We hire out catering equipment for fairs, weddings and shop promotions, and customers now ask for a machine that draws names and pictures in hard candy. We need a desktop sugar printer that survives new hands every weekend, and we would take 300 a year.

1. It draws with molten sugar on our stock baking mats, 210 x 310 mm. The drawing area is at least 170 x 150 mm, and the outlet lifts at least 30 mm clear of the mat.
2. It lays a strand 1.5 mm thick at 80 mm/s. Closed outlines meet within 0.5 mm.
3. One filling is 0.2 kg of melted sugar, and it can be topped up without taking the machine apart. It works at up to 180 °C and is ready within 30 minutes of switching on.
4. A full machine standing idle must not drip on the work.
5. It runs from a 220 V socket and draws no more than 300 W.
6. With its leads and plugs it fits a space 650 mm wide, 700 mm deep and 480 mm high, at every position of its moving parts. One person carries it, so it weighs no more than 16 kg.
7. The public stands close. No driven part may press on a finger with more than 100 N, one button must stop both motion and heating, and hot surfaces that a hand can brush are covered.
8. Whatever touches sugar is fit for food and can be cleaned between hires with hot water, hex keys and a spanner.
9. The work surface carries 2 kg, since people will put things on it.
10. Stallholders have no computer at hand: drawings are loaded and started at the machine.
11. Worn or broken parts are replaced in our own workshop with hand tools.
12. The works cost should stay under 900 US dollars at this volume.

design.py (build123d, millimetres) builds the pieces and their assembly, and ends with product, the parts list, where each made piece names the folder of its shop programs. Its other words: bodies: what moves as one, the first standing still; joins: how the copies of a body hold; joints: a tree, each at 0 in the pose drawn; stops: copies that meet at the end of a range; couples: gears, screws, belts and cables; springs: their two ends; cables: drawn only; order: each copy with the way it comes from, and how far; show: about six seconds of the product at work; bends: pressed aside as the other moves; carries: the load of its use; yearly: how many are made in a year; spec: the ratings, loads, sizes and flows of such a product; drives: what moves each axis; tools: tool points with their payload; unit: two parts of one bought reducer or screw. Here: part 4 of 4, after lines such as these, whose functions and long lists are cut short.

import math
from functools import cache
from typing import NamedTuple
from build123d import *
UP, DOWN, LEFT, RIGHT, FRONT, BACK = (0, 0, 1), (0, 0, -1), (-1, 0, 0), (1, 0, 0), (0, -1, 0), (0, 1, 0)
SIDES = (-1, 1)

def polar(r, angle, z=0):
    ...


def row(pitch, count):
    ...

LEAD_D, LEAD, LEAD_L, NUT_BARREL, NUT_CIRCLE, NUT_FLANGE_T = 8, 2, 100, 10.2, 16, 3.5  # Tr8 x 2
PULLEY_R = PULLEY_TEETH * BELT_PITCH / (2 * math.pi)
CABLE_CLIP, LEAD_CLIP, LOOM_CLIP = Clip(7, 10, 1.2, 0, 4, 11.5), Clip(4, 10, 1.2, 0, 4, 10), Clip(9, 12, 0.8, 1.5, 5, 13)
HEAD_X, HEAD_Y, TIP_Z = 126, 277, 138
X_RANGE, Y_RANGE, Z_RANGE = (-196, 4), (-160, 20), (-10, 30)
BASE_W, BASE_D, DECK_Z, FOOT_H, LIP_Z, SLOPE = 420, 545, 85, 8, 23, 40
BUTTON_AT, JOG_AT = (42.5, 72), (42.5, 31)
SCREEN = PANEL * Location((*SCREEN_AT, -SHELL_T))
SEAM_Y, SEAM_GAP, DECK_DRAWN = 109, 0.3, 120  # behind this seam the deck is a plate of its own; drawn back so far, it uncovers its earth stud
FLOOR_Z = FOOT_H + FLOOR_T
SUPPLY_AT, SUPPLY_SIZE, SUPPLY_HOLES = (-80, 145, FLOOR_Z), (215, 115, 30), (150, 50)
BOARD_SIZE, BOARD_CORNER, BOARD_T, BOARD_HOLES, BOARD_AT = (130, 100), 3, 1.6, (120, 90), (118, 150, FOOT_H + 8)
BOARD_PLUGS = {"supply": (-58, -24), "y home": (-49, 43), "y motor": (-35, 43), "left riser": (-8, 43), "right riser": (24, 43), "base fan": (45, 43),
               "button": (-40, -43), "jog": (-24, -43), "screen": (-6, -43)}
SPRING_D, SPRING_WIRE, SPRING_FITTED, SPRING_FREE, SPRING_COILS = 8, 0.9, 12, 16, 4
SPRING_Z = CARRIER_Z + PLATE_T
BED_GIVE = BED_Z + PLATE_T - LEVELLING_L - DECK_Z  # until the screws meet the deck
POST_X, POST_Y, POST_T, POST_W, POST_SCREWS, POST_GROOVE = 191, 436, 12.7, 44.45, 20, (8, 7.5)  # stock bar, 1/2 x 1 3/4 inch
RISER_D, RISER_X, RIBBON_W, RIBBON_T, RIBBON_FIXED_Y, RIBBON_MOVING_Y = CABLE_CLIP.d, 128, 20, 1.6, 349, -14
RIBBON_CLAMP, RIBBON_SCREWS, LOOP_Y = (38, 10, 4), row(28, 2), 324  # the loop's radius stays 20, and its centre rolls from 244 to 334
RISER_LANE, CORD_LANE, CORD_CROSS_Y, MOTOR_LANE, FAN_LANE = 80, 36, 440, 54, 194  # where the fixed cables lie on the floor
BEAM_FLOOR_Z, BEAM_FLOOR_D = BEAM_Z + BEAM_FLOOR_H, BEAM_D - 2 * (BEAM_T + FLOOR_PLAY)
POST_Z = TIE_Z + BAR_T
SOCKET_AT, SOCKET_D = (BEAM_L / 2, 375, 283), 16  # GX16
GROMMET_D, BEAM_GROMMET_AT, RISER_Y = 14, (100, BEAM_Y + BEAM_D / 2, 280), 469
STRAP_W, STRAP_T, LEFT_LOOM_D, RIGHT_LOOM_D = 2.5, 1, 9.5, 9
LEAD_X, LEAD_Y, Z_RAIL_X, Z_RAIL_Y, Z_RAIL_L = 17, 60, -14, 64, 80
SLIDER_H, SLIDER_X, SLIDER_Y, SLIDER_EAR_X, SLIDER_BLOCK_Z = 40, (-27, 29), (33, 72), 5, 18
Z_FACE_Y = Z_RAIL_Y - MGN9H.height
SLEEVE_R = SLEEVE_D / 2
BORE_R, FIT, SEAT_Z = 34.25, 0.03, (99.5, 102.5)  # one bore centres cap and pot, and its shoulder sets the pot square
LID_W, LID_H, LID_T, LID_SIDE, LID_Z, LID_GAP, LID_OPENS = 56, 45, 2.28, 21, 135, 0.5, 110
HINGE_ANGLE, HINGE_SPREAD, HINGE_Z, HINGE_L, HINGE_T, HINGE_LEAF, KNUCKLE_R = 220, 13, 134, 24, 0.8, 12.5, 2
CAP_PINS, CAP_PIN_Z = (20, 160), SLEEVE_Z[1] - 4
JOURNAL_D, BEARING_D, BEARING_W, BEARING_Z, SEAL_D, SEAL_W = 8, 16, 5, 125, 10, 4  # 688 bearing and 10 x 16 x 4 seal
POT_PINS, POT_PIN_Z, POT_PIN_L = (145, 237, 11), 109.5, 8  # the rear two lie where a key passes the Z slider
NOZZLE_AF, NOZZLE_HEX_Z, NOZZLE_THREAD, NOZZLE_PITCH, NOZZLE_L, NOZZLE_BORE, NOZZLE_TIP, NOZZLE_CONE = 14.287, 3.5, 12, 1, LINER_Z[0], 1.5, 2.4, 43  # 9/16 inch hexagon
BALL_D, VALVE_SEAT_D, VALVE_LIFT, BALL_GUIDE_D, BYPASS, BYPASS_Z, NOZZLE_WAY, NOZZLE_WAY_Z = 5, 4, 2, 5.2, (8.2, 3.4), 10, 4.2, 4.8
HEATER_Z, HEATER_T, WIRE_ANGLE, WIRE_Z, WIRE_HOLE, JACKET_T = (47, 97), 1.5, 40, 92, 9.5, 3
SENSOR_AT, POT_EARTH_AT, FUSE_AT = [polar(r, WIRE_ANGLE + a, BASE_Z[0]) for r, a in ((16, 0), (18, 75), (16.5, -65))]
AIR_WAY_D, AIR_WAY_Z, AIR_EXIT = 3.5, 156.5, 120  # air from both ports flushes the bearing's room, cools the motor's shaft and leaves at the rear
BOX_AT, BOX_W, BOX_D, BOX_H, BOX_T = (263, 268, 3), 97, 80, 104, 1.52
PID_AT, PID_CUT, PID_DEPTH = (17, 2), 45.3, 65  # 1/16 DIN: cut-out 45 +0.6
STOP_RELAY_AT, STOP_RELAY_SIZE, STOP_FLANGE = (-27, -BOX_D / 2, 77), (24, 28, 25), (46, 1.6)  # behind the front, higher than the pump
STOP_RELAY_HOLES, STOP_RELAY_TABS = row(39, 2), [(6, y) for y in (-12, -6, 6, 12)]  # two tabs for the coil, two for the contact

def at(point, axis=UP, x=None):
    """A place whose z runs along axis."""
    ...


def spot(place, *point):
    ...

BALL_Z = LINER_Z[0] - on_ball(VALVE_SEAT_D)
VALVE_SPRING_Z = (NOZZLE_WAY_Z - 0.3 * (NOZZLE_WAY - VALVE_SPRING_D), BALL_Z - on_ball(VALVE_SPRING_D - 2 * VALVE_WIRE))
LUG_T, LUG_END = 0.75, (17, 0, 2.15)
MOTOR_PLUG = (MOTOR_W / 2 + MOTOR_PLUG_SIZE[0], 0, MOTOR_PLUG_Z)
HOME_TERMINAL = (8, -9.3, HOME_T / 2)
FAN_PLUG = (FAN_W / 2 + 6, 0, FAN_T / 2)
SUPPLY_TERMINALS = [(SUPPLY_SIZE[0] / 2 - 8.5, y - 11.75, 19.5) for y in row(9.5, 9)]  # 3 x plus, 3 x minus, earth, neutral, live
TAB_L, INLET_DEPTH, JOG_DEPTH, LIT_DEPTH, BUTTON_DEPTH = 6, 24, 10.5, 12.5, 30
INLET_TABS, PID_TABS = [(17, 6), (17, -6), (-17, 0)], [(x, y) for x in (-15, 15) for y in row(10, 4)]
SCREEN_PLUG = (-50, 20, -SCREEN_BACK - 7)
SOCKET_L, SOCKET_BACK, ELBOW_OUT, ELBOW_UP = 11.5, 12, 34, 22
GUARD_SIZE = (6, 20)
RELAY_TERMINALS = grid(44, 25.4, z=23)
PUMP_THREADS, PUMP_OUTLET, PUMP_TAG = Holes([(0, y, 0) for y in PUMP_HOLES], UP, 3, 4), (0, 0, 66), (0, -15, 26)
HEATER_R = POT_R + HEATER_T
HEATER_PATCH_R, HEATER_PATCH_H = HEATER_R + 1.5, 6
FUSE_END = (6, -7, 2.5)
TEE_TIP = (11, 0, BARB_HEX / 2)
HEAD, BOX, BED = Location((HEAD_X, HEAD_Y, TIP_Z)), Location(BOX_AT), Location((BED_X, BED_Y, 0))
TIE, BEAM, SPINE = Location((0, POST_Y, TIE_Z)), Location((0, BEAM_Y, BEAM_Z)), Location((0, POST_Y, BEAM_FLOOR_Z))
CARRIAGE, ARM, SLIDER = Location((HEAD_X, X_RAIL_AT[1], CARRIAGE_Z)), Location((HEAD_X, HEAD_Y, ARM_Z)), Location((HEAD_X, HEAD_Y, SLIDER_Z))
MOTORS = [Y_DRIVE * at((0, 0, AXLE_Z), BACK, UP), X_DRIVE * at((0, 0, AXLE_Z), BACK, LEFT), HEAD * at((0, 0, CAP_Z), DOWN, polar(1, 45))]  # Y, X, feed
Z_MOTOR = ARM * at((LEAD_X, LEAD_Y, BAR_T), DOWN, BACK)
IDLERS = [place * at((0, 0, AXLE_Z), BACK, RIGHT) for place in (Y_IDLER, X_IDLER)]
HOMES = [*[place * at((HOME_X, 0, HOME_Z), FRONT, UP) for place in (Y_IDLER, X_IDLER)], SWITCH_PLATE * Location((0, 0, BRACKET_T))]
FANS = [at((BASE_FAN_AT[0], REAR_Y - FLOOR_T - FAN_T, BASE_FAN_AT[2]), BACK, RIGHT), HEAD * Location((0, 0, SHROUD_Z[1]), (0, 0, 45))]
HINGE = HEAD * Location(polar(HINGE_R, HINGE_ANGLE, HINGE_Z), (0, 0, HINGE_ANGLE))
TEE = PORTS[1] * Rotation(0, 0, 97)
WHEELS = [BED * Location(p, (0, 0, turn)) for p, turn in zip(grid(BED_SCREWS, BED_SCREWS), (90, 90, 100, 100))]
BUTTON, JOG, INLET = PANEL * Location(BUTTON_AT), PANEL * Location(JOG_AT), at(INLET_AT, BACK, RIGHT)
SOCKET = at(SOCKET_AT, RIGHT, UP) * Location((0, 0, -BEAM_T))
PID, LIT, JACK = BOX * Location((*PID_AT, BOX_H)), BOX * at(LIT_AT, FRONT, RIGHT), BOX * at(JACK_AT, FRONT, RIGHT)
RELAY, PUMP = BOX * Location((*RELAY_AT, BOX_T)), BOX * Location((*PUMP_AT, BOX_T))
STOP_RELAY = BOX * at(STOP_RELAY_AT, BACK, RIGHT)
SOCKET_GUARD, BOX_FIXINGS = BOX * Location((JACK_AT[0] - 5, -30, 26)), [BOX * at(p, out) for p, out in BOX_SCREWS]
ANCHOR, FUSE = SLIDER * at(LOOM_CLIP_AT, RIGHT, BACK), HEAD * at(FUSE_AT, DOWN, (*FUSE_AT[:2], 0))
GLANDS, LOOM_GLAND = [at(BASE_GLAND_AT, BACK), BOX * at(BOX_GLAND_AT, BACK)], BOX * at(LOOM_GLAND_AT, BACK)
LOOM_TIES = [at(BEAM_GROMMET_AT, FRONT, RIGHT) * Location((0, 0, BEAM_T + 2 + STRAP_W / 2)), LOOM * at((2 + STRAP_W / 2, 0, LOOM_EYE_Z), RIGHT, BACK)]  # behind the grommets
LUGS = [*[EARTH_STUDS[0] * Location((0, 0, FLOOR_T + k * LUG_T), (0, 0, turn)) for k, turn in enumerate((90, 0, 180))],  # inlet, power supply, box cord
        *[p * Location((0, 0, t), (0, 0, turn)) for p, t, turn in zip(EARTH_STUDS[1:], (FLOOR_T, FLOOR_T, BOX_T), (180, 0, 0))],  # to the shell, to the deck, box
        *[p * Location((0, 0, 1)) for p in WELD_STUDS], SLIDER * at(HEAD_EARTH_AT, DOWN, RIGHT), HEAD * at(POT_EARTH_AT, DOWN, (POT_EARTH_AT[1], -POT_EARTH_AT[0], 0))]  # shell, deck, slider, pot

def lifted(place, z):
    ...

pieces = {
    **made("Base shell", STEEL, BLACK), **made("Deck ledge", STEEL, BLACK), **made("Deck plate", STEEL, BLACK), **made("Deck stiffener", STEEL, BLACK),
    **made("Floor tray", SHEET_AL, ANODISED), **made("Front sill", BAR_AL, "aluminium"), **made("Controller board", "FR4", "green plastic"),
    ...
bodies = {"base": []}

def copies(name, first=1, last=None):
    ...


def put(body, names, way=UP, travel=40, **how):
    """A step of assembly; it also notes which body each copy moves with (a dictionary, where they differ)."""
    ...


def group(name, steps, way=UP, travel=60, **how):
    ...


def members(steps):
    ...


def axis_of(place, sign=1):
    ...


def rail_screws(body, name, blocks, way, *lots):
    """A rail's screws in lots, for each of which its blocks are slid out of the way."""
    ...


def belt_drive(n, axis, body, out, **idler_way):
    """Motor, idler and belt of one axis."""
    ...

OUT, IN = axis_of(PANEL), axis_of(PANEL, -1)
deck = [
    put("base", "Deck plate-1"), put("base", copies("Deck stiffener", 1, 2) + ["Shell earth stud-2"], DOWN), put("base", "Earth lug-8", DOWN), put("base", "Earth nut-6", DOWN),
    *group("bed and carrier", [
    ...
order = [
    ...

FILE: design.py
    put("base", copies("Foot", 1, 4), DOWN), put("base", copies("Foot screw", 1, 4), DOWN), put("base", "Front sill-1"), put("base", copies("Sill screw", 1, 4), DOWN),
    put("base", ["Mains inlet-1", "Mains rocker-1"], BACK), put("base", "Cable gland-1", BACK), put("base", "Gland nut-1", FRONT),
    put(None, {"Fan frame-1": "base", "Fan rotor-1": "base fan"}, FRONT), put("base", "Fan guard-1", BACK), put("base", copies("Base fan screw", 1, 4), BACK), put("base", copies("Base fan nut", 1, 4), FRONT),
    *[put("base", name) for name in copies("Earth lug", 1, 3) + ["Earth nut-1"]],
    put("base", ["Power supply-1", "Terminal cover-1"]), put("base", copies("Supply screw", 1, 4), DOWN), put("base", "Controller board-1"), put("base", copies("Board screw", 1, 4)),
    put("base", copies("Cable clip", 1, 5) + copies("Lead clip", 1, 3) + copies("Ribbon clamp", 1, 2)), put("base", copies("Clip screw", 1, 8) + copies("Ribbon screw", 1, 4)),
    put("base", copies("Rail bed", 1, 2)), put("base", copies("Rail bed screw", 1, 3), DOWN),
    *[put(None, {f"Y rail-{k}": "base", f"Y block-{k}": "gantry"}) for k in (1, 2)],
    *rail_screws("base", "Y rail screw", copies("Y block", 1, 2), UP, ((*range(1, 7), *range(10, 16)), (0, 10, 0)), ((7, 8, 9, 16, 17, 18), (0, -100, 0))),
    put("base", copies("End stop", 1, 4)), put("base", copies("End stop screw", 1, 4)), *belt_drive(1, "y", "base", RIGHT),
    *group("tie and posts", [
        put("gantry", "Gantry tie-1"), put("gantry", copies("Datum pin", 1, 2)),
        *[step for k in (1, 2) for step in group(f"post {k}", [put("gantry", f"Post-{k}"), put("gantry", f"Post dowel-{2 * k - 1}", DOWN), put("gantry", f"Post dowel-{2 * k}")])],
        put("gantry", copies("Post screw", 1, 4), DOWN)]),
    put("gantry", copies("Y block screw", 1, 8)), put("base", copies("Rail bed screw", 4, 6), DOWN),  # the right bed is screwed down last, where the gantry has drawn it parallel
    put("gantry", "Belt clamp-1", path=[(0, 0, -2.5), (40, 0, 0), (0, -60, 0), (0, 0, 60)]), put("gantry", copies("Belt clamp screw", 1, 2)),
    put("gantry", copies("Ribbon clamp", 3, 4)), put("gantry", copies("Ribbon screw", 5, 8)),
    *group("beam floor", [put("gantry", "Beam floor-1"), put("gantry", copies("Bracket nut", 5, 8), DOWN), put("gantry", "Cover nut-1", BACK), put("gantry", copies("Cover nut", 2, 4), FRONT),
                          put("gantry", copies("Riser grommet", 1, 2))]),
    *group("spine", [put("gantry", "Spine-1"), put(None, {"X rail-1": "gantry", "X block-1": "carriage", "X block-2": "carriage"}),
                     *rail_screws("gantry", "X rail screw", copies("X block", 1, 2), UP, (range(9, 13), (-120, 0, 0)), (range(1, 9), (2, 0, 0))),
                     put("gantry", copies("End stop", 5, 6)), put("gantry", copies("End stop screw", 5, 6))]),
    put("gantry", copies("Spine washer", 1, 4)), put("gantry", copies("Spine screw", 1, 4)), *belt_drive(2, "x", "gantry", BACK, path=[(0, -5, 0), (0, 0, 60)]),
    *group("carriage", [put("carriage", "X carriage-1"), put("carriage", copies("Arm dowel", 1, 2))]),
    put("carriage", copies("X block screw", 1, 8)), put("carriage", "Belt clamp-2", path=[(0, 0, -2.5), (0, -70, 0)]), put("carriage", copies("Belt clamp screw", 3, 4)),
    *group("beam cover", [put("gantry", "Beam cover-1"), put("gantry", "Beam socket-1", path=[(-20, 0, 0), (0, 0, -60)]), put("gantry", "Socket nut-1", RIGHT), put("gantry", "Beam grommet-1", BACK),
                          put("gantry", "Cable tie-1", in_place="tied")], UP, 80),
    put("gantry", "Cover screw-1", FRONT), put("gantry", copies("Cover screw", 2, 4), BACK), put("gantry", ["Elbow plug-1", "Elbow ring-1"], RIGHT),
    *group("shell", [
        put("base", "Base shell-1"), put("base", "Deck ledge-1", DOWN, 90), put("base", "Shell earth stud-1", RIGHT), put("base", copies("Screen stud", 1, 4), IN, 100),
        put("base", "Earth lug-7", RIGHT), put("base", "Earth nut-5", RIGHT), put("base", ["Screen module-1", "Touch panel-1"], IN, 100), put("base", copies("Screen nut", 1, 4), IN, 100),
        put(None, {"Stop button-1": "base", "Button ring-1": "base", "Button plunger-1": "button"}, OUT), put("base", "Button nut-1", IN, 100), put("base", "Jog switch-1", OUT)],
        path=[(0, 0, 5), (0, -BASE_D - 20, 0)]),
    *[put("base", copies("Shell screw", k, k + 2), way) for k, way in ((1, FRONT), (4, LEFT), (7, RIGHT))],
    put("base", "Earth lug-4"), put("base", "Earth nut-2"),  # the seated shell is earthed and its three leads are plugged in through its open top
    *group("deck", deck, path=[(0, DECK_DRAWN, 0), (0, 0, 20), (0, BASE_D, 0)]),  # it draws out the same way for service, with the head raised, and the bed stays levelled on it
    *[{**put("base", name), "aside": dict.fromkeys(members(deck), (0, DECK_DRAWN, 0))} for name in ("Earth lug-5", "Earth nut-3")],  # the deck's earth is joined with the deck part open
    put("base", copies("Shell screw", 10, 12), BACK), put("base", ["Left flap-1", "Right flap-1"]), put("base", "SD card-1", RIGHT),
    *group("head and slide", [
        put("carriage", "Head arm-1"), put(None, {"Z motor flange-1": "carriage", "Z motor stator-1": "carriage", "Lead screw-1": "z rotor"}, UP, 110), put("carriage", copies("Z motor screw", 1, 4), DOWN),
        *group("z plate", [put("carriage", "Z plate-1"), put("carriage", copies("Arm dowel", 3, 4))], DOWN), put("carriage", copies("Z plate screw", 1, 2)),
        put(None, {"Z rail-1": "carriage", "Z block-1": "head"}, FRONT), *rail_screws("carriage", "Z rail screw", ["Z block-1"], FRONT, ((1, 2), (0, 0, 28)), ((3, 4), (0, 0, -6))),
        put("head", "Z slider-1", DOWN, 80), put("head", copies("Z block screw", 1, 4), FRONT), put("head", "Lead nut-1", DOWN), put("head", copies("Flange screw", 1, 4), DOWN),
        put("carriage", "End stop-7", FRONT), put("carriage", "End stop screw-7", FRONT), put("head", "Earth lug-9", DOWN), put("head", "Earth screw-1", DOWN),
        put("carriage", "Drip cup-1", DOWN), put("carriage", copies("Cup screw", 1, 2), DOWN),
        put("head", "Switch plate-1", RIGHT), put("head", copies("Switch plate screw", 1, 2), RIGHT), put("head", ["Home switch-3", "Home lever-3"], RIGHT), put("head", copies("Z switch screw", 1, 2), RIGHT),
        put("carriage", "Loom bracket-1"), put("carriage", copies("Loom screw", 1, 2)), put("carriage", "Loom grommet-1", RIGHT),
        *group("sleeve and pot", [
            put("head", "Head sleeve-1"),
            *group("pot", [
                put("head", "Melt pot-1"), put("head", "Barrel liner-1", UP, 110), put("head", "Pot seat-1", DOWN, 110), put("head", "Band heater-1", DOWN, 110), put("head", "Insulation-1", DOWN, 100),
                put("head", ["Thermocouple-1", "Thermal fuse-1", "Earth lug-10"], DOWN), put("head", ["Fuse screw-1", "Pot earth screw-1"], DOWN),
                *group("nozzle", [put("head", "Nozzle-1"), put("head", "Valve spring-1"), put("valve", "Valve ball-1")], DOWN)], UP, 170),
            put("head", "Pot seal-1", UP, 70), put("head", "Pot ring-1", UP, 70), *[put("head", f"Pot screw-{k}", polar(1, a)) for k, a in enumerate(POT_PINS, 1)],
            put("head", "Temperature strip-1", FRONT), put("head", "Heater grommet-1", polar(1, WIRE_ANGLE))], FRONT),
        put("head", copies("Saddle screw", 1, 2), FRONT, 90), put("head", ["Loom clip-1", "Loom clip liner-1"], RIGHT), put("head", "Loom clip screw-1", RIGHT),
        *group("feed unit", [
            put("head", "Head cap-1"), put(None, {"Bearing outer ring-1": "head", "Bearing inner ring-1": "auger"}, DOWN), put("head", "Lip seal-1", DOWN), put("auger", "Auger-1", DOWN),
            put("auger", "Coupling-1"), put("auger", "Coupling screw-1", polar(1, 135)), put("head", ["Hose barb-1", "Hose tee-1"]),
            put(None, {"Motor flange-3": "head", "Motor stator-3": "head", "Motor shaft-3": "auger"}), put("head", copies("Feed motor screw", 1, 4), DOWN), put("auger", "Coupling screw-2", polar(1, 135)),
            put("head", copies("Boss plug", 1, 2), polar(1, 135)),
            *group("shroud", [put("head", "Motor shroud-1"), put("head", copies("Shroud insert", 1, 4)), put("head", "Shroud insert-5", FRONT),
                              put(None, {"Fan frame-2": "head", "Fan rotor-2": "head fan"}), put("head", "Fan guard-2"), put("head", copies("Head fan screw", 1, 4))]),
            put("head", "Shroud screw-1", FRONT), put("head", "Air hose-1", path=[(0, 0, 9), (0, -50, 0)])], UP, 210),  # for washing it lifts out again: two screws, two plugs and the air line
        *[put("head", f"Cap screw-{k}", polar(1, a)) for k, a in enumerate(CAP_PINS, 1)], put("head", "Dome cover-1", DOWN, 90),
        *group("fill lid", [put("lid", "Fill lid-1"), put("lid", "Lid knob-1", FRONT), put("lid", "Knob screw-1", BACK),
                            put(None, {"Fixed leaf-1": "head", "Lid leaf-1": "lid"}, polar(1, HINGE_ANGLE)), put("lid", copies("Hinge screw", 3, 4), polar(1, HINGE_ANGLE + HINGE_SPREAD))], FRONT),
        put("head", copies("Hinge screw", 1, 2), polar(1, HINGE_ANGLE - HINGE_SPREAD))], UP, 190),
    put("carriage", copies("Arm screw", 1, 2)), put("carriage", "Cable tie-2", in_place="tied"),
    put("bed", "Mat-1", path=[(0, 0, 3), (0, -330, 0)]),
    *group("heater box", [
        put("base", "Box bottom-1"), *[put("base", copies("Box nut", k, k + 1), way, 20) for k, way in ((1, RIGHT), (3, LEFT), (5, FRONT))], put("base", ["Earth stud-4", *copies("Relay nut", 1, 2)], DOWN),
        put("base", ["Cable gland-2", "Loom gland-1"], BACK), put("base", ["Gland nut-2", "Loom gland nut-1"], FRONT, 20), put("base", "Earth lug-6"), put("base", "Earth nut-4"),
        put("base", ["Solid state relay-1", "Air pump-1"]), put("base", copies("Relay screw", 1, 2)), put("base", copies("Pump screw", 1, 2), DOWN),
        *group("box cover", [put("base", "Box body-1"), put("base", ["Heater switch-1", "Heater rocker-1"], FRONT), put("base", "DC socket-1", FRONT), put("base", "DC socket nut-1", BACK, 20),
                             put("base", "Socket guard-1", BACK, 20), put("base", "Stop relay-1", BACK, 20), put("base", copies("Stop relay screw", 1, 2), FRONT),
                             put("base", copies("Stop relay nut", 1, 2), path=[(0, 35, 0), (0, 0, -120)])], UP, 110),
        *[put("base", copies("Box screw", k, k + 1), way) for k, way in ((1, LEFT), (3, RIGHT), (5, BACK))], put("base", copies("Box foot", 1, 4), DOWN),
        put("base", ["Temperature controller-1", "Red readout-1", "Green readout-1", "Keypad-1"], UP, 80)], RIGHT),
]


def cable(d, finish, *way, bend=3.4):
    """A cable through rounded corners. A dictionary changes only some coordinates; a name is the body that carries the corners after it."""
    body, corners = "base", []
    for step in way:
        if isinstance(step, str):
            body = step
        else:
            corners.append((body, Vector([step.get(k, v) for k, v in zip("xyz", corners[-1][1])] if isinstance(step, dict) else step)))
    runs = [(b - a).normalized() for (_, a), (_, b) in zip(corners, corners[1:])]
    through = [(*corners[0], runs[0])]
    for (body, corner), before, after in zip(corners[1:], runs, runs[1:]):
        back = bend * d * math.tan(math.radians(before.get_angle(after)) / 2)
        through += [(body, corner - before * back, before), (body, corner + after * back, after)]
    return {"d": d, "finish": finish, "through": [[body, tuple(point), tuple(run)] for body, point, run in through + [(*corners[-1], runs[-1])]]}


def plug(name, dy=0):
    x, y = BOARD_PLUGS[name]
    return spot(Location(BOARD_AT), x, y + dy, BOARD_T)


def riser(side, *start):
    """Round and clipped to the floor, flat in the rolling loop, and round again from the tie up a post's groove into the beam."""
    x, low, high = side * RISER_X, FLOOR_Z + RIBBON_T / 2, POST_Z + RIBBON_T / 2
    spread, gathered, loop = (x, 376, FLOOR_Z + RISER_D / 2), (x, 464, POST_Z + RISER_D / 2), (high - low) / 2
    return [cable(RISER_D, SHEATH, *start, (side * RISER_LANE, 262, FLOOR_Z + CABLE_CLIP.axis), dict(y=410), dict(x=x, z=spread[2]), spread),
            cable(RIBBON_T, GREY, spread, dict(y=364, z=low), dict(y=LOOP_Y - loop), "gantry", dict(z=high), dict(y=452), gathered, bend=loop / RIBBON_T - 0.01),
            cable(RISER_D, SHEATH, "gantry", gathered, dict(y=505), dict(x=side * POST_X), dict(y=POST_Y + (POST_W - POST_GROOVE[1]) / 2), dict(z=205), dict(y=RISER_Y, z=240), riser_end[side])]


def on_head(r, z, aside=0):
    return spot(HEAD * Rotation(0, 0, WIRE_ANGLE), r, aside, z)


LIVE, NEUTRAL, EARTH, PLUS, SHEATH, GREY = "brown plastic", "blue plastic", "#86b83a plastic", "red plastic", "black rubber", "grey plastic"
HOT_LIVE, HOT_EARTH, HOT_SHEATH = "brown silicone", "green silicone", "black silicone"  # the leads that enter the sleeve: glass-braided, good to 250 C
supply = [spot(Location(SUPPLY_AT), x, y, z + 1) for x, y, z in SUPPLY_TERMINALS]
inlet = [spot(INLET, x, y, -INLET_DEPTH - TAB_L) for x, y in INLET_TABS]
lug, motor, fan = [spot(p, *LUG_END) for p in LUGS], [spot(p, *MOTOR_PLUG) for p in (*MOTORS, Z_MOTOR)], [spot(p, *FAN_PLUG) for p in FANS]

home = [spot(p, s * HOME_TERMINAL[0], *HOME_TERMINAL[1:]) for p, s in zip(HOMES, (1, 1, -1))]
pid, relay = [spot(PID, x, y, 1.5 - PID_DEPTH) for x, y in PID_TABS], [spot(RELAY, x, y, z + 0.8) for x, y, z in RELAY_TERMINALS]
rocker, jack, pump = [spot(LIT, x, 1.4, -LIT_DEPTH - 3) for x in row(7, 3)], spot(JACK, 0, 3.25, -11), spot(PUMP, *PUMP_TAG)
jack_return = spot(JACK, -3.25, 0, -11)
stop = [spot(STOP_RELAY, x, y, BOX_T + STOP_RELAY_SIZE[2] + TAB_L) for x, y in STOP_RELAY_TABS]
guard, fuse = [spot(SOCKET_GUARD, 0, 0, z) for z in (0, GUARD_SIZE[1])], [spot(FUSE, FUSE_END[0], s * FUSE_END[1], FUSE_END[2]) for s in (1, -1)]
mains_start, mains_end, lane_z = (-68, 466, FLOOR_Z + CABLE_CLIP.axis), (CORD_LANE, 195, FLOOR_Z + CABLE_CLIP.axis), FLOOR_Z + LEAD_CLIP.axis
cord_start, cord_end, loom_end = spot(GLANDS[0], 0, 0, -44), spot(GLANDS[1], 0, 0, -9), spot(LOOM_GLAND, 0, 0, -9)
loom_start, eye = [spot(p, 0, 0, 2) for p in LOOM_TIES]
foot = spot(ANCHOR, 0, -LOOM_CLIP.width, LOOM_CLIP.axis)  # the right loom ends under its clip on the slider
loom_knee, fork, loom_turn = [tuple(Vector(*foot[:2], motor[2][2]) + Vector(polar(r, 45))) for r in (0, 28, 39)]
riser_end, elbow, junction = {s: (s * POST_X, RISER_Y, BEAM_FLOOR_Z + 4) for s in SIDES}, spot(SOCKET, ELBOW_UP, 0, ELBOW_OUT), (263, 410, 338)
patch = [on_head(HEATER_R + 0.9, HEATER_Z[1] - HEATER_PATCH_H, aside) for aside in (2.5, -2.2, -4)]
cables = [
    cable(2, LIVE, inlet[0], dict(y=500), dict(y=480, z=mains_start[2]), mains_start),
    cable(2, NEUTRAL, inlet[1], dict(y=497), dict(y=474, z=mains_start[2]), mains_start),
    cable(2, EARTH, inlet[2], dict(y=506), dict(x=lug[0][0], z=lug[0][2]), lug[0]),
    cable(2, EARTH, lug[1], dict(x=-70), mains_start),
    cable(CABLE_CLIP.d, SHEATH, mains_start, dict(y=CORD_CROSS_Y), dict(x=CORD_LANE), mains_end),  # mains to the supply: sheathed, and clipped on both sides of the belt
    *[cable(2, core, mains_end, dict(x=CORD_LANE + 3 * k, y=end[1] + 12), dict(y=end[1], z=end[2]), end) for k, (core, end) in enumerate(zip((LIVE, NEUTRAL, EARTH), supply[:5:-1]))],
    cable(2, EARTH, lug[3], dict(x=-199), dict(x=lug[6][0] + 3, z=lug[6][2]), dict(x=lug[6][0], y=204), lug[6]),  # shell
    cable(2, EARTH, lug[4], dict(x=-26), dict(y=226, z=66), dict(y=176), dict(x=-75), dict(y=lug[7][1], z=lug[7][2]), lug[7]),  # deck: long enough to draw it 200 out
    cable(2, PLUS, supply[2], dict(x=40), dict(x=60, y=123.5), plug("supply", -2.5)),
    cable(2, SHEATH, supply[4], dict(x=40), dict(x=60, y=128.5), plug("supply", 2.5)),
    cable(3.2, GREY, plug("button"), dict(z=56), dict(y=160), dict(x=BUTTON_AT[0]), dict(y=118), spot(BUTTON, 0, 0, -56), spot(BUTTON, 0, 0, -BUTTON_DEPTH - TAB_L)),
    cable(3.2, GREY, plug("jog"), dict(z=36), dict(x=130, y=80, z=16), dict(x=160), dict(y=46), spot(JOG, 0, 0, -32), spot(JOG, 0, 0, -JOG_DEPTH - TAB_L)),
    cable(3.5, GREY, plug("screen"), dict(z=36), dict(x=175), dict(y=81), spot(SCREEN, *SCREEN_PLUG[:2], -42), spot(SCREEN, *SCREEN_PLUG)),
    cable(LEAD_CLIP.d, GREY, plug("base fan"), dict(z=33), dict(x=FAN_LANE, y=230), dict(y=265, z=lane_z), dict(y=fan[0][1]), dict(x=fan[0][0] + 15), dict(z=fan[0][2]), fan[0]),
    cable(LEAD_CLIP.d, GREY, plug("y motor"), dict(z=33), dict(x=MOTOR_LANE, y=230), dict(y=270, z=lane_z), dict(y=536), dict(x=motor[0][0]), dict(z=78), dict(y=motor[0][1]), motor[0], bend=3.1),
    cable(3.2, GREY, plug("y home"), dict(z=home[0][2]), dict(x=home[0][0]), home[0]),
    *riser(-1, plug("left riser"), dict(z=55), dict(x=-RISER_LANE)), *riser(1, plug("right riser"), dict(z=44), dict(x=RISER_LANE, y=222, z=40)),
    cable(6, SHEATH, "gantry", riser_end[-1], dict(z=285), dict(x=-150, y=460), dict(x=loom_start[0], z=loom_start[2]), loom_start),
    cable(3.5, GREY, "gantry", riser_end[-1], dict(z=292), dict(y=410), dict(y=motor[1][1], z=motor[1][2]), motor[1]),
    cable(4.5, GREY, "gantry", riser_end[1], dict(z=301), dict(x=198, y=392), dict(y=SOCKET_AT[1], z=SOCKET_AT[2]), spot(SOCKET, 0, 0, -SOCKET_BACK), bend=3.2),
    cable(3.2, GREY, "gantry", riser_end[1], dict(z=home[1][2]), dict(x=220, y=440), dict(y=home[1][1]), home[1]),
    cable(LEFT_LOOM_D, SHEATH, "gantry", loom_start, dict(y=572), (34, 572, 294), (11, 525, 319), "carriage", (11, 478, 342), (28, 438, 361), (90, eye[1], eye[2]), eye, bend=4.4),  # left loom
    cable(3.5, SHEATH, "carriage", eye, dict(x=152), dict(y=400, z=374), (motor[3][0], 400, motor[3][2]), motor[3], bend=3.1),
    cable(3, SHEATH, "carriage", eye, dict(x=156), dict(y=402, z=356), dict(x=162, y=394, z=333), dict(x=169, y=372, z=326), "head", dict(x=169, y=348, z=335), dict(z=240), dict(x=home[2][0], y=home[2][1]), home[2], bend=3.1),
    cable(3.2, SHEATH, "carriage", eye, dict(x=152), dict(y=350, z=388), "head", dict(x=140, y=328, z=372), spot(FANS[1], FAN_PLUG[0] + 14, 0, FAN_PLUG[2]), fan[1]),
    cable(RIGHT_LOOM_D, SHEATH, "head", foot, loom_knee, fork, bend=3.1),
    cable(RIGHT_LOOM_D, SHEATH, "head", fork, loom_turn, "gantry", (210, 505, 327), (274, 505, 338), junction),  # right loom
    cable(RIGHT_LOOM_D, SHEATH, "gantry", junction, (260, 375, 338), (286, 375, 300), (303, 375, 268), (314, 375, 222),
          "base", (322, 375, 168), (340, 375, 108), (347, 375, 40), dict(x=loom_end[0], z=loom_end[2]), loom_end),
    cable(7, SHEATH, "gantry", elbow, dict(z=337), junction),
    cable(3.5, SHEATH, "head", fork, motor[2]),  # the feed motor's lead and the air line leave the loom above its clip
    cable(4, "clear", "head", fork, dict(x=167, y=312, z=332), spot(TEE, 30, 0, TEE_TIP[2]), spot(TEE, *TEE_TIP)),
    cable(4.2, HOT_SHEATH, "head", foot, dict(z=TIP_Z + WIRE_Z + 0.8), on_head(HEATER_PATCH_R, WIRE_Z + 0.8), bend=3.1),  # heater: three cores
    cable(1.2, HOT_EARTH, "head", patch[0], on_head(30.9, 42, 2.5), on_head(27, 28.9, 2.5), spot(LUGS[9], LUG_END[0] + 3.5, *LUG_END[1:]), lug[9]),
    cable(1.2, HOT_LIVE, "head", patch[1], on_head(30.9, 42, -2.2), on_head(24, 25, -2.2), spot(FUSE, 2, 0, 9), spot(FUSE, -2, 12, 5), spot(FUSE, FUSE_END[0], 12, FUSE_END[2]), fuse[1], bend=3.1),  # the live core passes the thermal fuse
    cable(1.2, HOT_LIVE, "head", fuse[0], spot(FUSE, FUSE_END[0], -12, FUSE_END[2]), on_head(27, 28.9, -4), on_head(30.9, 42, -4), patch[2]),
    cable(1, HOT_SHEATH, "head", foot, on_head(49.5, 106), on_head(49.5, WIRE_Z - 2), on_head(30.7, WIRE_Z - 2), on_head(30.7, 42), on_head(23, 22), on_head(16, 22), spot(HEAD * at(SENSOR_AT, DOWN), 0, 0, 4)),  # thermocouple
    cable(1.5, EARTH, "head", foot, dict(x=165, y=lug[8][1], z=248), dict(z=lug[8][2]), lug[8]),
    cable(4, "clear", spot(PUMP, *PUMP_OUTLET), dict(z=98), (251, 291, 98), (243, 283, loom_end[2]), loom_end, bend=3.2),  # air
    *[cable(2, core, cord_start, dict(y=y), dict(x=tab[0] - 4, z=tab[2]), tab) for core, tab, y in zip((LIVE, NEUTRAL), inlet, (490, 486))],
    cable(2, EARTH, cord_start, dict(y=492), dict(y=lug[2][1], z=lug[2][2]), lug[2]),
    cable(6, SHEATH, cord_start, dict(y=595), (-95, 615, 3), dict(x=cord_end[0]), dict(y=400), dict(y=345, z=cord_end[2]), cord_end),  # box cord
    cable(1.5, LIVE, cord_end, dict(y=292), (248, 282, 35), dict(y=rocker[0][1] + 3), dict(x=rocker[0][0]), rocker[0]),
    cable(1.5, LIVE, rocker[1], dict(z=pid[4][2] - 3), pid[4]),
    cable(1.5, LIVE, pid[4], relay[2]),
    cable(1.5, LIVE, relay[3], (290, 297, 36), (253, 297, 50), dict(z=stop[2][2]), dict(y=267), dict(x=stop[2][0]), stop[2]),
    cable(1.5, LIVE, stop[3], dict(y=267), dict(x=253), dict(y=292), loom_end),  # the heater's live lead, behind the stop relay
    cable(1.5, PLUS, pid[0], dict(x=255), dict(z=stop[1][2]), dict(y=267), dict(x=stop[1][0]), stop[1]),
    cable(1.5, SHEATH, loom_end, dict(x=256, y=290), dict(z=stop[0][2]), dict(y=267), dict(x=stop[0][0]), stop[0]),
    cable(1.5, NEUTRAL, cord_end, dict(y=292), pid[3]),
    cable(1.5, NEUTRAL, pid[3], (280, 280, 38), dict(x=rocker[2][0], y=rocker[2][1]), rocker[2]),
    cable(1.5, NEUTRAL, pid[3], dict(x=250), loom_end),
    cable(1.5, EARTH, cord_end, dict(y=292), (246, 280, 32), dict(y=247), dict(x=262), dict(y=lug[5][1], z=lug[5][2]), lug[5]),
    cable(1.5, EARTH, lug[5], dict(x=265), dict(z=38), dict(x=250, y=248), dict(y=285), loom_end),
    cable(1, SHEATH, loom_end, dict(x=250, y=pid[2][1], z=pid[2][2]), pid[2]),  # thermocouple
    cable(3, GREY, loom_end, dict(x=249, y=280), dict(y=245, z=61), dict(x=228, y=238), dict(x=pump[0], z=pump[2]), pump),
    cable(1.5, PLUS, pump, dict(y=246), dict(x=238, z=56), dict(x=guard[1][0], y=guard[1][1]), guard[1]),
    cable(1.5, PLUS, guard[0], dict(z=25), jack),
    cable(1.5, SHEATH, pump, dict(y=245), dict(x=238, y=jack_return[1], z=jack_return[2]), jack_return),  # the socket's 0 V
    cable(1.5, PLUS, pump, dict(y=247), dict(x=256, z=42), pid[0]),
    cable(1.5, PLUS, pid[1], relay[0]),
    cable(1.5, SHEATH, relay[1], dict(z=40), loom_end),
]


def joint(name, kind, on, moves, place, **more):
    return {"name": name, "type": kind, "on": on, "moves": moves, "at": spot(place, 0, 0, 0), "axis": more.pop("axis", axis_of(place)), **more}


def joined(how, host, *names):
    return [[name, host, how] for name in names]


product = {
    "name": "Desktop sugar printer with a travelling gantry",
    "yearly": 300,
    "pieces": pieces,
    "bodies": bodies,
    "joins": [
        *joined("weld", "Base shell-1", "Deck ledge-1", *copies("Screen stud", 1, 4), "Shell earth stud-1"), *joined("weld", "Deck plate-1", *copies("Deck stiffener", 1, 2), "Shell earth stud-2"),  # spot and stud welds
        *joined("press", "Floor tray-1", *copies("Shell nut", 1, 9), *copies("Foot nut", 1, 4), *copies("Bracket nut", 1, 4), *copies("Clip nut", 1, 12), *copies("Board standoff", 1, 4), *copies("Earth stud", 1, 3)),
        *joined("press", "Beam floor-1", *copies("Bracket nut", 5, 8), *copies("Cover nut", 1, 4)), *joined("press", "Box bottom-1", "Earth stud-4", *copies("Relay nut", 1, 2), *copies("Box nut", 1, 6)),
        *joined("press", "Motor shroud-1", *copies("Shroud insert", 1, 5)), *[[f"Wheel insert-{k}", f"Levelling wheel-{k}", "press"] for k in range(1, 5)],
        *[pair for host, pin, k in (("Gantry tie-1", "Datum pin", 1), ("Post-1", "Post dowel", 1), ("Post-2", "Post dowel", 3), ("X carriage-1", "Arm dowel", 1), ("Z plate-1", "Arm dowel", 3))
          for pair in joined("press", host, *copies(pin, k, k + 1))],
        *joined("press", "Head cap-1", "Bearing outer ring-1", "Lip seal-1"), ["Barrel liner-1", "Melt pot-1", "press"], ["Melt pot-1", "Barrel liner-1", "stake"],
        # Dome and hose grip by their own stretch, and the card by its socket's springs; all come off by hand
        ["Dome cover-1", "Head sleeve-1", "press"], *joined("press", "Air hose-1", "Hose barb-1", "Hose tee-1"), ["SD card-1", "Screen module-1", "press"],
        *joined("glue", "Deck plate-1", "Left flap-1", "Right flap-1"), *joined("glue", "Box bottom-1", *copies("Box foot", 1, 4)), ["Temperature strip-1", "Head sleeve-1", "glue"],  # self-adhesive
        *joined("glue", "Melt pot-1", "Band heater-1", "Insulation-1"), ["Insulation-1", "Band heater-1", "glue"],  # high-temperature silicone cement, good to 250 C
        ["Mains inlet-1", "Floor tray-1", "snap"], ["Jog switch-1", "Base shell-1", "snap"], ["Heater switch-1", "Box body-1", "snap"],
        ["Temperature controller-1", "Box body-1", "snap"],
        ["Button ring-1", "Stop button-1", "press"], *joined("glue", "Temperature controller-1", "Red readout-1", "Green readout-1", "Keypad-1"),  # these come fitted in their units
        ["Mat-1", "Bed plate-1", "rests"],
    ],
    "joints": [
        joint("y", "slide", "base", "gantry", TIE, axis=BACK, range=Y_RANGE),
        joint("x", "slide", "gantry", "carriage", CARRIAGE, axis=RIGHT, range=X_RANGE),
        joint("z", "slide", "carriage", "head", SLIDER * Location((Z_RAIL_X, Z_FACE_Y, SLIDER_BLOCK_Z)), range=Z_RANGE),
        joint("feed", "hinge", "head", "auger", lifted(HEAD, BEARING_Z)),
        joint("valve", "slide", "head", "valve", lifted(HEAD, BALL_Z), axis=DOWN, range=(0, VALVE_LIFT)),  # the auger's pressure opens it
        joint("y motor", "hinge", "base", "y rotor", MOTORS[0]), joint("y idler", "hinge", "base", "y idler", IDLERS[0]),
        joint("x motor", "hinge", "gantry", "x rotor", MOTORS[1]), joint("x idler", "hinge", "gantry", "x idler", IDLERS[1]),
        joint("z motor", "hinge", "carriage", "z rotor", Z_MOTOR),
        joint("lid", "hinge", "head", "lid", HINGE, axis=DOWN, range=(0, LID_OPENS), holds_by=["Fixed leaf-1", "Lid leaf-1"]),
        joint("bed", "slide", "base", "bed", lifted(BED, SPRING_Z), axis=DOWN, range=(0, BED_GIVE)),
        joint("button", "slide", "base", "button", BUTTON, axis=IN, range=(0, 2.5), holds_by=["Stop button-1", "Button plunger-1"]),
        joint("base fan", "hinge", "base", "base fan", FANS[0]), joint("head fan", "hinge", "head", "head fan", FANS[1]),
    ],
    "stops": [{"joint": name, "at": value, "between": pair} for name, ends, pairs in (
        ("y", Y_RANGE, (["Y block-1", "End stop-1"], ["Y block-1", "End stop-2"])), ("x", X_RANGE, (["X block-1", "End stop-5"], ["X block-2", "End stop-6"])),
        ("z", Z_RANGE, (["Z block-1", "End stop-7"], ["Z slider-1", "Head arm-1"])), ("lid", (0, LID_OPENS), (["Fill lid-1", "Head cap-1"], ["Lid leaf-1", "Fixed leaf-1"])),
        ("bed", (0, BED_GIVE), (["Levelling wheel-1", "Bed carrier-1"], ["Levelling screw-1", "Deck plate-1"])), ("valve", (0, VALVE_LIFT), (["Valve ball-1", "Barrel liner-1"], ["Valve ball-1", "Nozzle-1"])))
        for value, pair in zip(ends, pairs)],
    "couples": [
        {"follows": "y motor", "drive": "y", "ratio": -math.degrees(1 / PULLEY_R), "between": ["Pulley-1", "Belt clamp-1"], "belt": "Y belt-1"},
        {"follows": "x motor", "drive": "x", "ratio": math.degrees(1 / PULLEY_R), "between": ["Pulley-2", "Belt clamp-2"], "belt": "X belt-1"},
        {"follows": "y idler", "drive": "y motor", "between": ["Idler-1", "Pulley-1"], "belt": "Y belt-1"},
        {"follows": "x idler", "drive": "x motor", "between": ["Idler-2", "Pulley-2"], "belt": "X belt-1"},
        {"follows": "z motor", "drive": "z", "ratio": 360 / LEAD, "between": ["Lead screw-1", "Lead nut-1"], "unit": True},
    ],
    "springs": [*[{"copy": f"Bed spring-{k}", "from": ["base", spot(p, 0, 0, SPRING_Z)], "to": ["bed", spot(p, 0, 0, SPRING_Z + SPRING_FITTED)]} for k, p in enumerate(WHEELS, 1)],
                {"copy": "Valve spring-1", "from": ["head", spot(HEAD, 0, 0, VALVE_SPRING_Z[0])], "to": ["valve", spot(HEAD, 0, 0, VALVE_SPRING_Z[1])]}],
    "bends": [["Left flap-1", "Post-1"], ["Right flap-1", "Post-2"], ["Home lever-1", "Gantry tie-1"], ["Home lever-2", "X carriage-1"], ["Home lever-3", "Head arm-1"]],
    "drives": [  # rated: half the motors' holding torque, and no more than the belts' working pull; the lead screw passes 30% of it
        {"joint": "y", "by": ["Motor flange-1", "Motor shaft-1"], "rated": 26, "peak": 65, "speed": 80},
        {"joint": "x", "by": ["Motor flange-2", "Motor shaft-2"], "rated": 26, "peak": 65, "speed": 80},
        {"joint": "z", "by": ["Z motor flange-1", "Lead screw-1"], "rated": 150, "peak": 390, "speed": 10},  # a fixed resistor caps its driver at 0.2 A: 47 N, so that it can't crush a finger
        {"joint": "feed", "by": ["Motor flange-3", "Motor shaft-3"], "rated": 0.21, "peak": 0.42, "speed": 900},  # a fixed resistor caps its driver at 0.4 A: 0.1 N m, or 78 N along the auger
    ],
    "tools": [{"on": "Nozzle-1", "at": spot(HEAD, 0, 0, 0), "payload_kg": 0.2}],
    # Rails. 220 V, 1.4 A at most: fused inlet -> power supply, and by the box cord -> heater switch -> temperature controller, and solid state relay -> stop relay -> thermal fuse -> band heater (150 W).
    #   24 V, 8.8 A: power supply -> board (3 A fuse) -> both fans, the 5 V converter (1 A: controller module, touch screen) and the stop button.
    #   24 V switched: the stop button holds relay K1, which feeds the four drivers (1.7 A a phase at most), the air pump, the stop relay's coil and, through the temperature controller's contact, the solid state relay.
    #   The DC socket gives 0.3 A of that rail through the socket guard: its diode lets nothing feed back past K1, and its own fuse takes a short.
    # Y motor: driver A2, its own lead. X motor: A3, left riser. Z motor: A4, left riser and left loom. Feed motor: A5, right riser, elbow plug and right loom.
    # Home switches go to inputs: Y by its own lead, X by the right riser, Z by the left loom, which also feeds the head fan. The jog switch goes to two inputs, by the board's only JST PH plug.
    # Heater, thermocouple, earth and air run in the right loom from the box. Floor, shell, deck, box, slider and pot each have an earth lug. There are no brakes or encoders.
    "cables": cables,
    "order": order,
    "show": [{"move": {"lid": 100}, "seconds": 0.6}, {"move": {"lid": 0, "button": 2.5}, "seconds": 0.5},
             {"move": {"x": -100, "y": -20, "z": -8}, "seconds": 1.3},
             *[{"move": {"x": x, "y": y, "feed": 700 * k, "valve": 0.5}, "seconds": 0.8, "steady": True} for k, (x, y) in enumerate(((-145, -65), (-100, -110), (-55, -65), (-100, -20)), 1)],
             {"move": {"valve": 0}, "seconds": 0.1}, {"move": {"x": 0, "y": 0, "z": 6}, "seconds": 1.4}],
    "carries": [{"on": ["Bed plate-1"], "newtons": 20}],
    "spec": {"grams": 13000,
             "volts": 220, "watts": 300, "hot": {"Band heater-1": 180},
             "flows": [{"of": "molten sugar", "bar": 0, "in": spot(HEAD, 15, 0, SEAT_Z[0]), "out": spot(HEAD, 0, 0, 1), "open": {"valve": VALVE_LIFT}, "shut": {"valve": 0}, "bore": NOZZLE_BORE - 0.3},
                       {"of": "air", "bar": 0.05, "in": spot(TEE, TEE_TIP[0] - 1, 0, TEE_TIP[2]), "out": spot(HEAD, *polar(SLEEVE_R - 1, AIR_EXIT, AIR_WAY_Z)), "bore": 1.5}]},
}
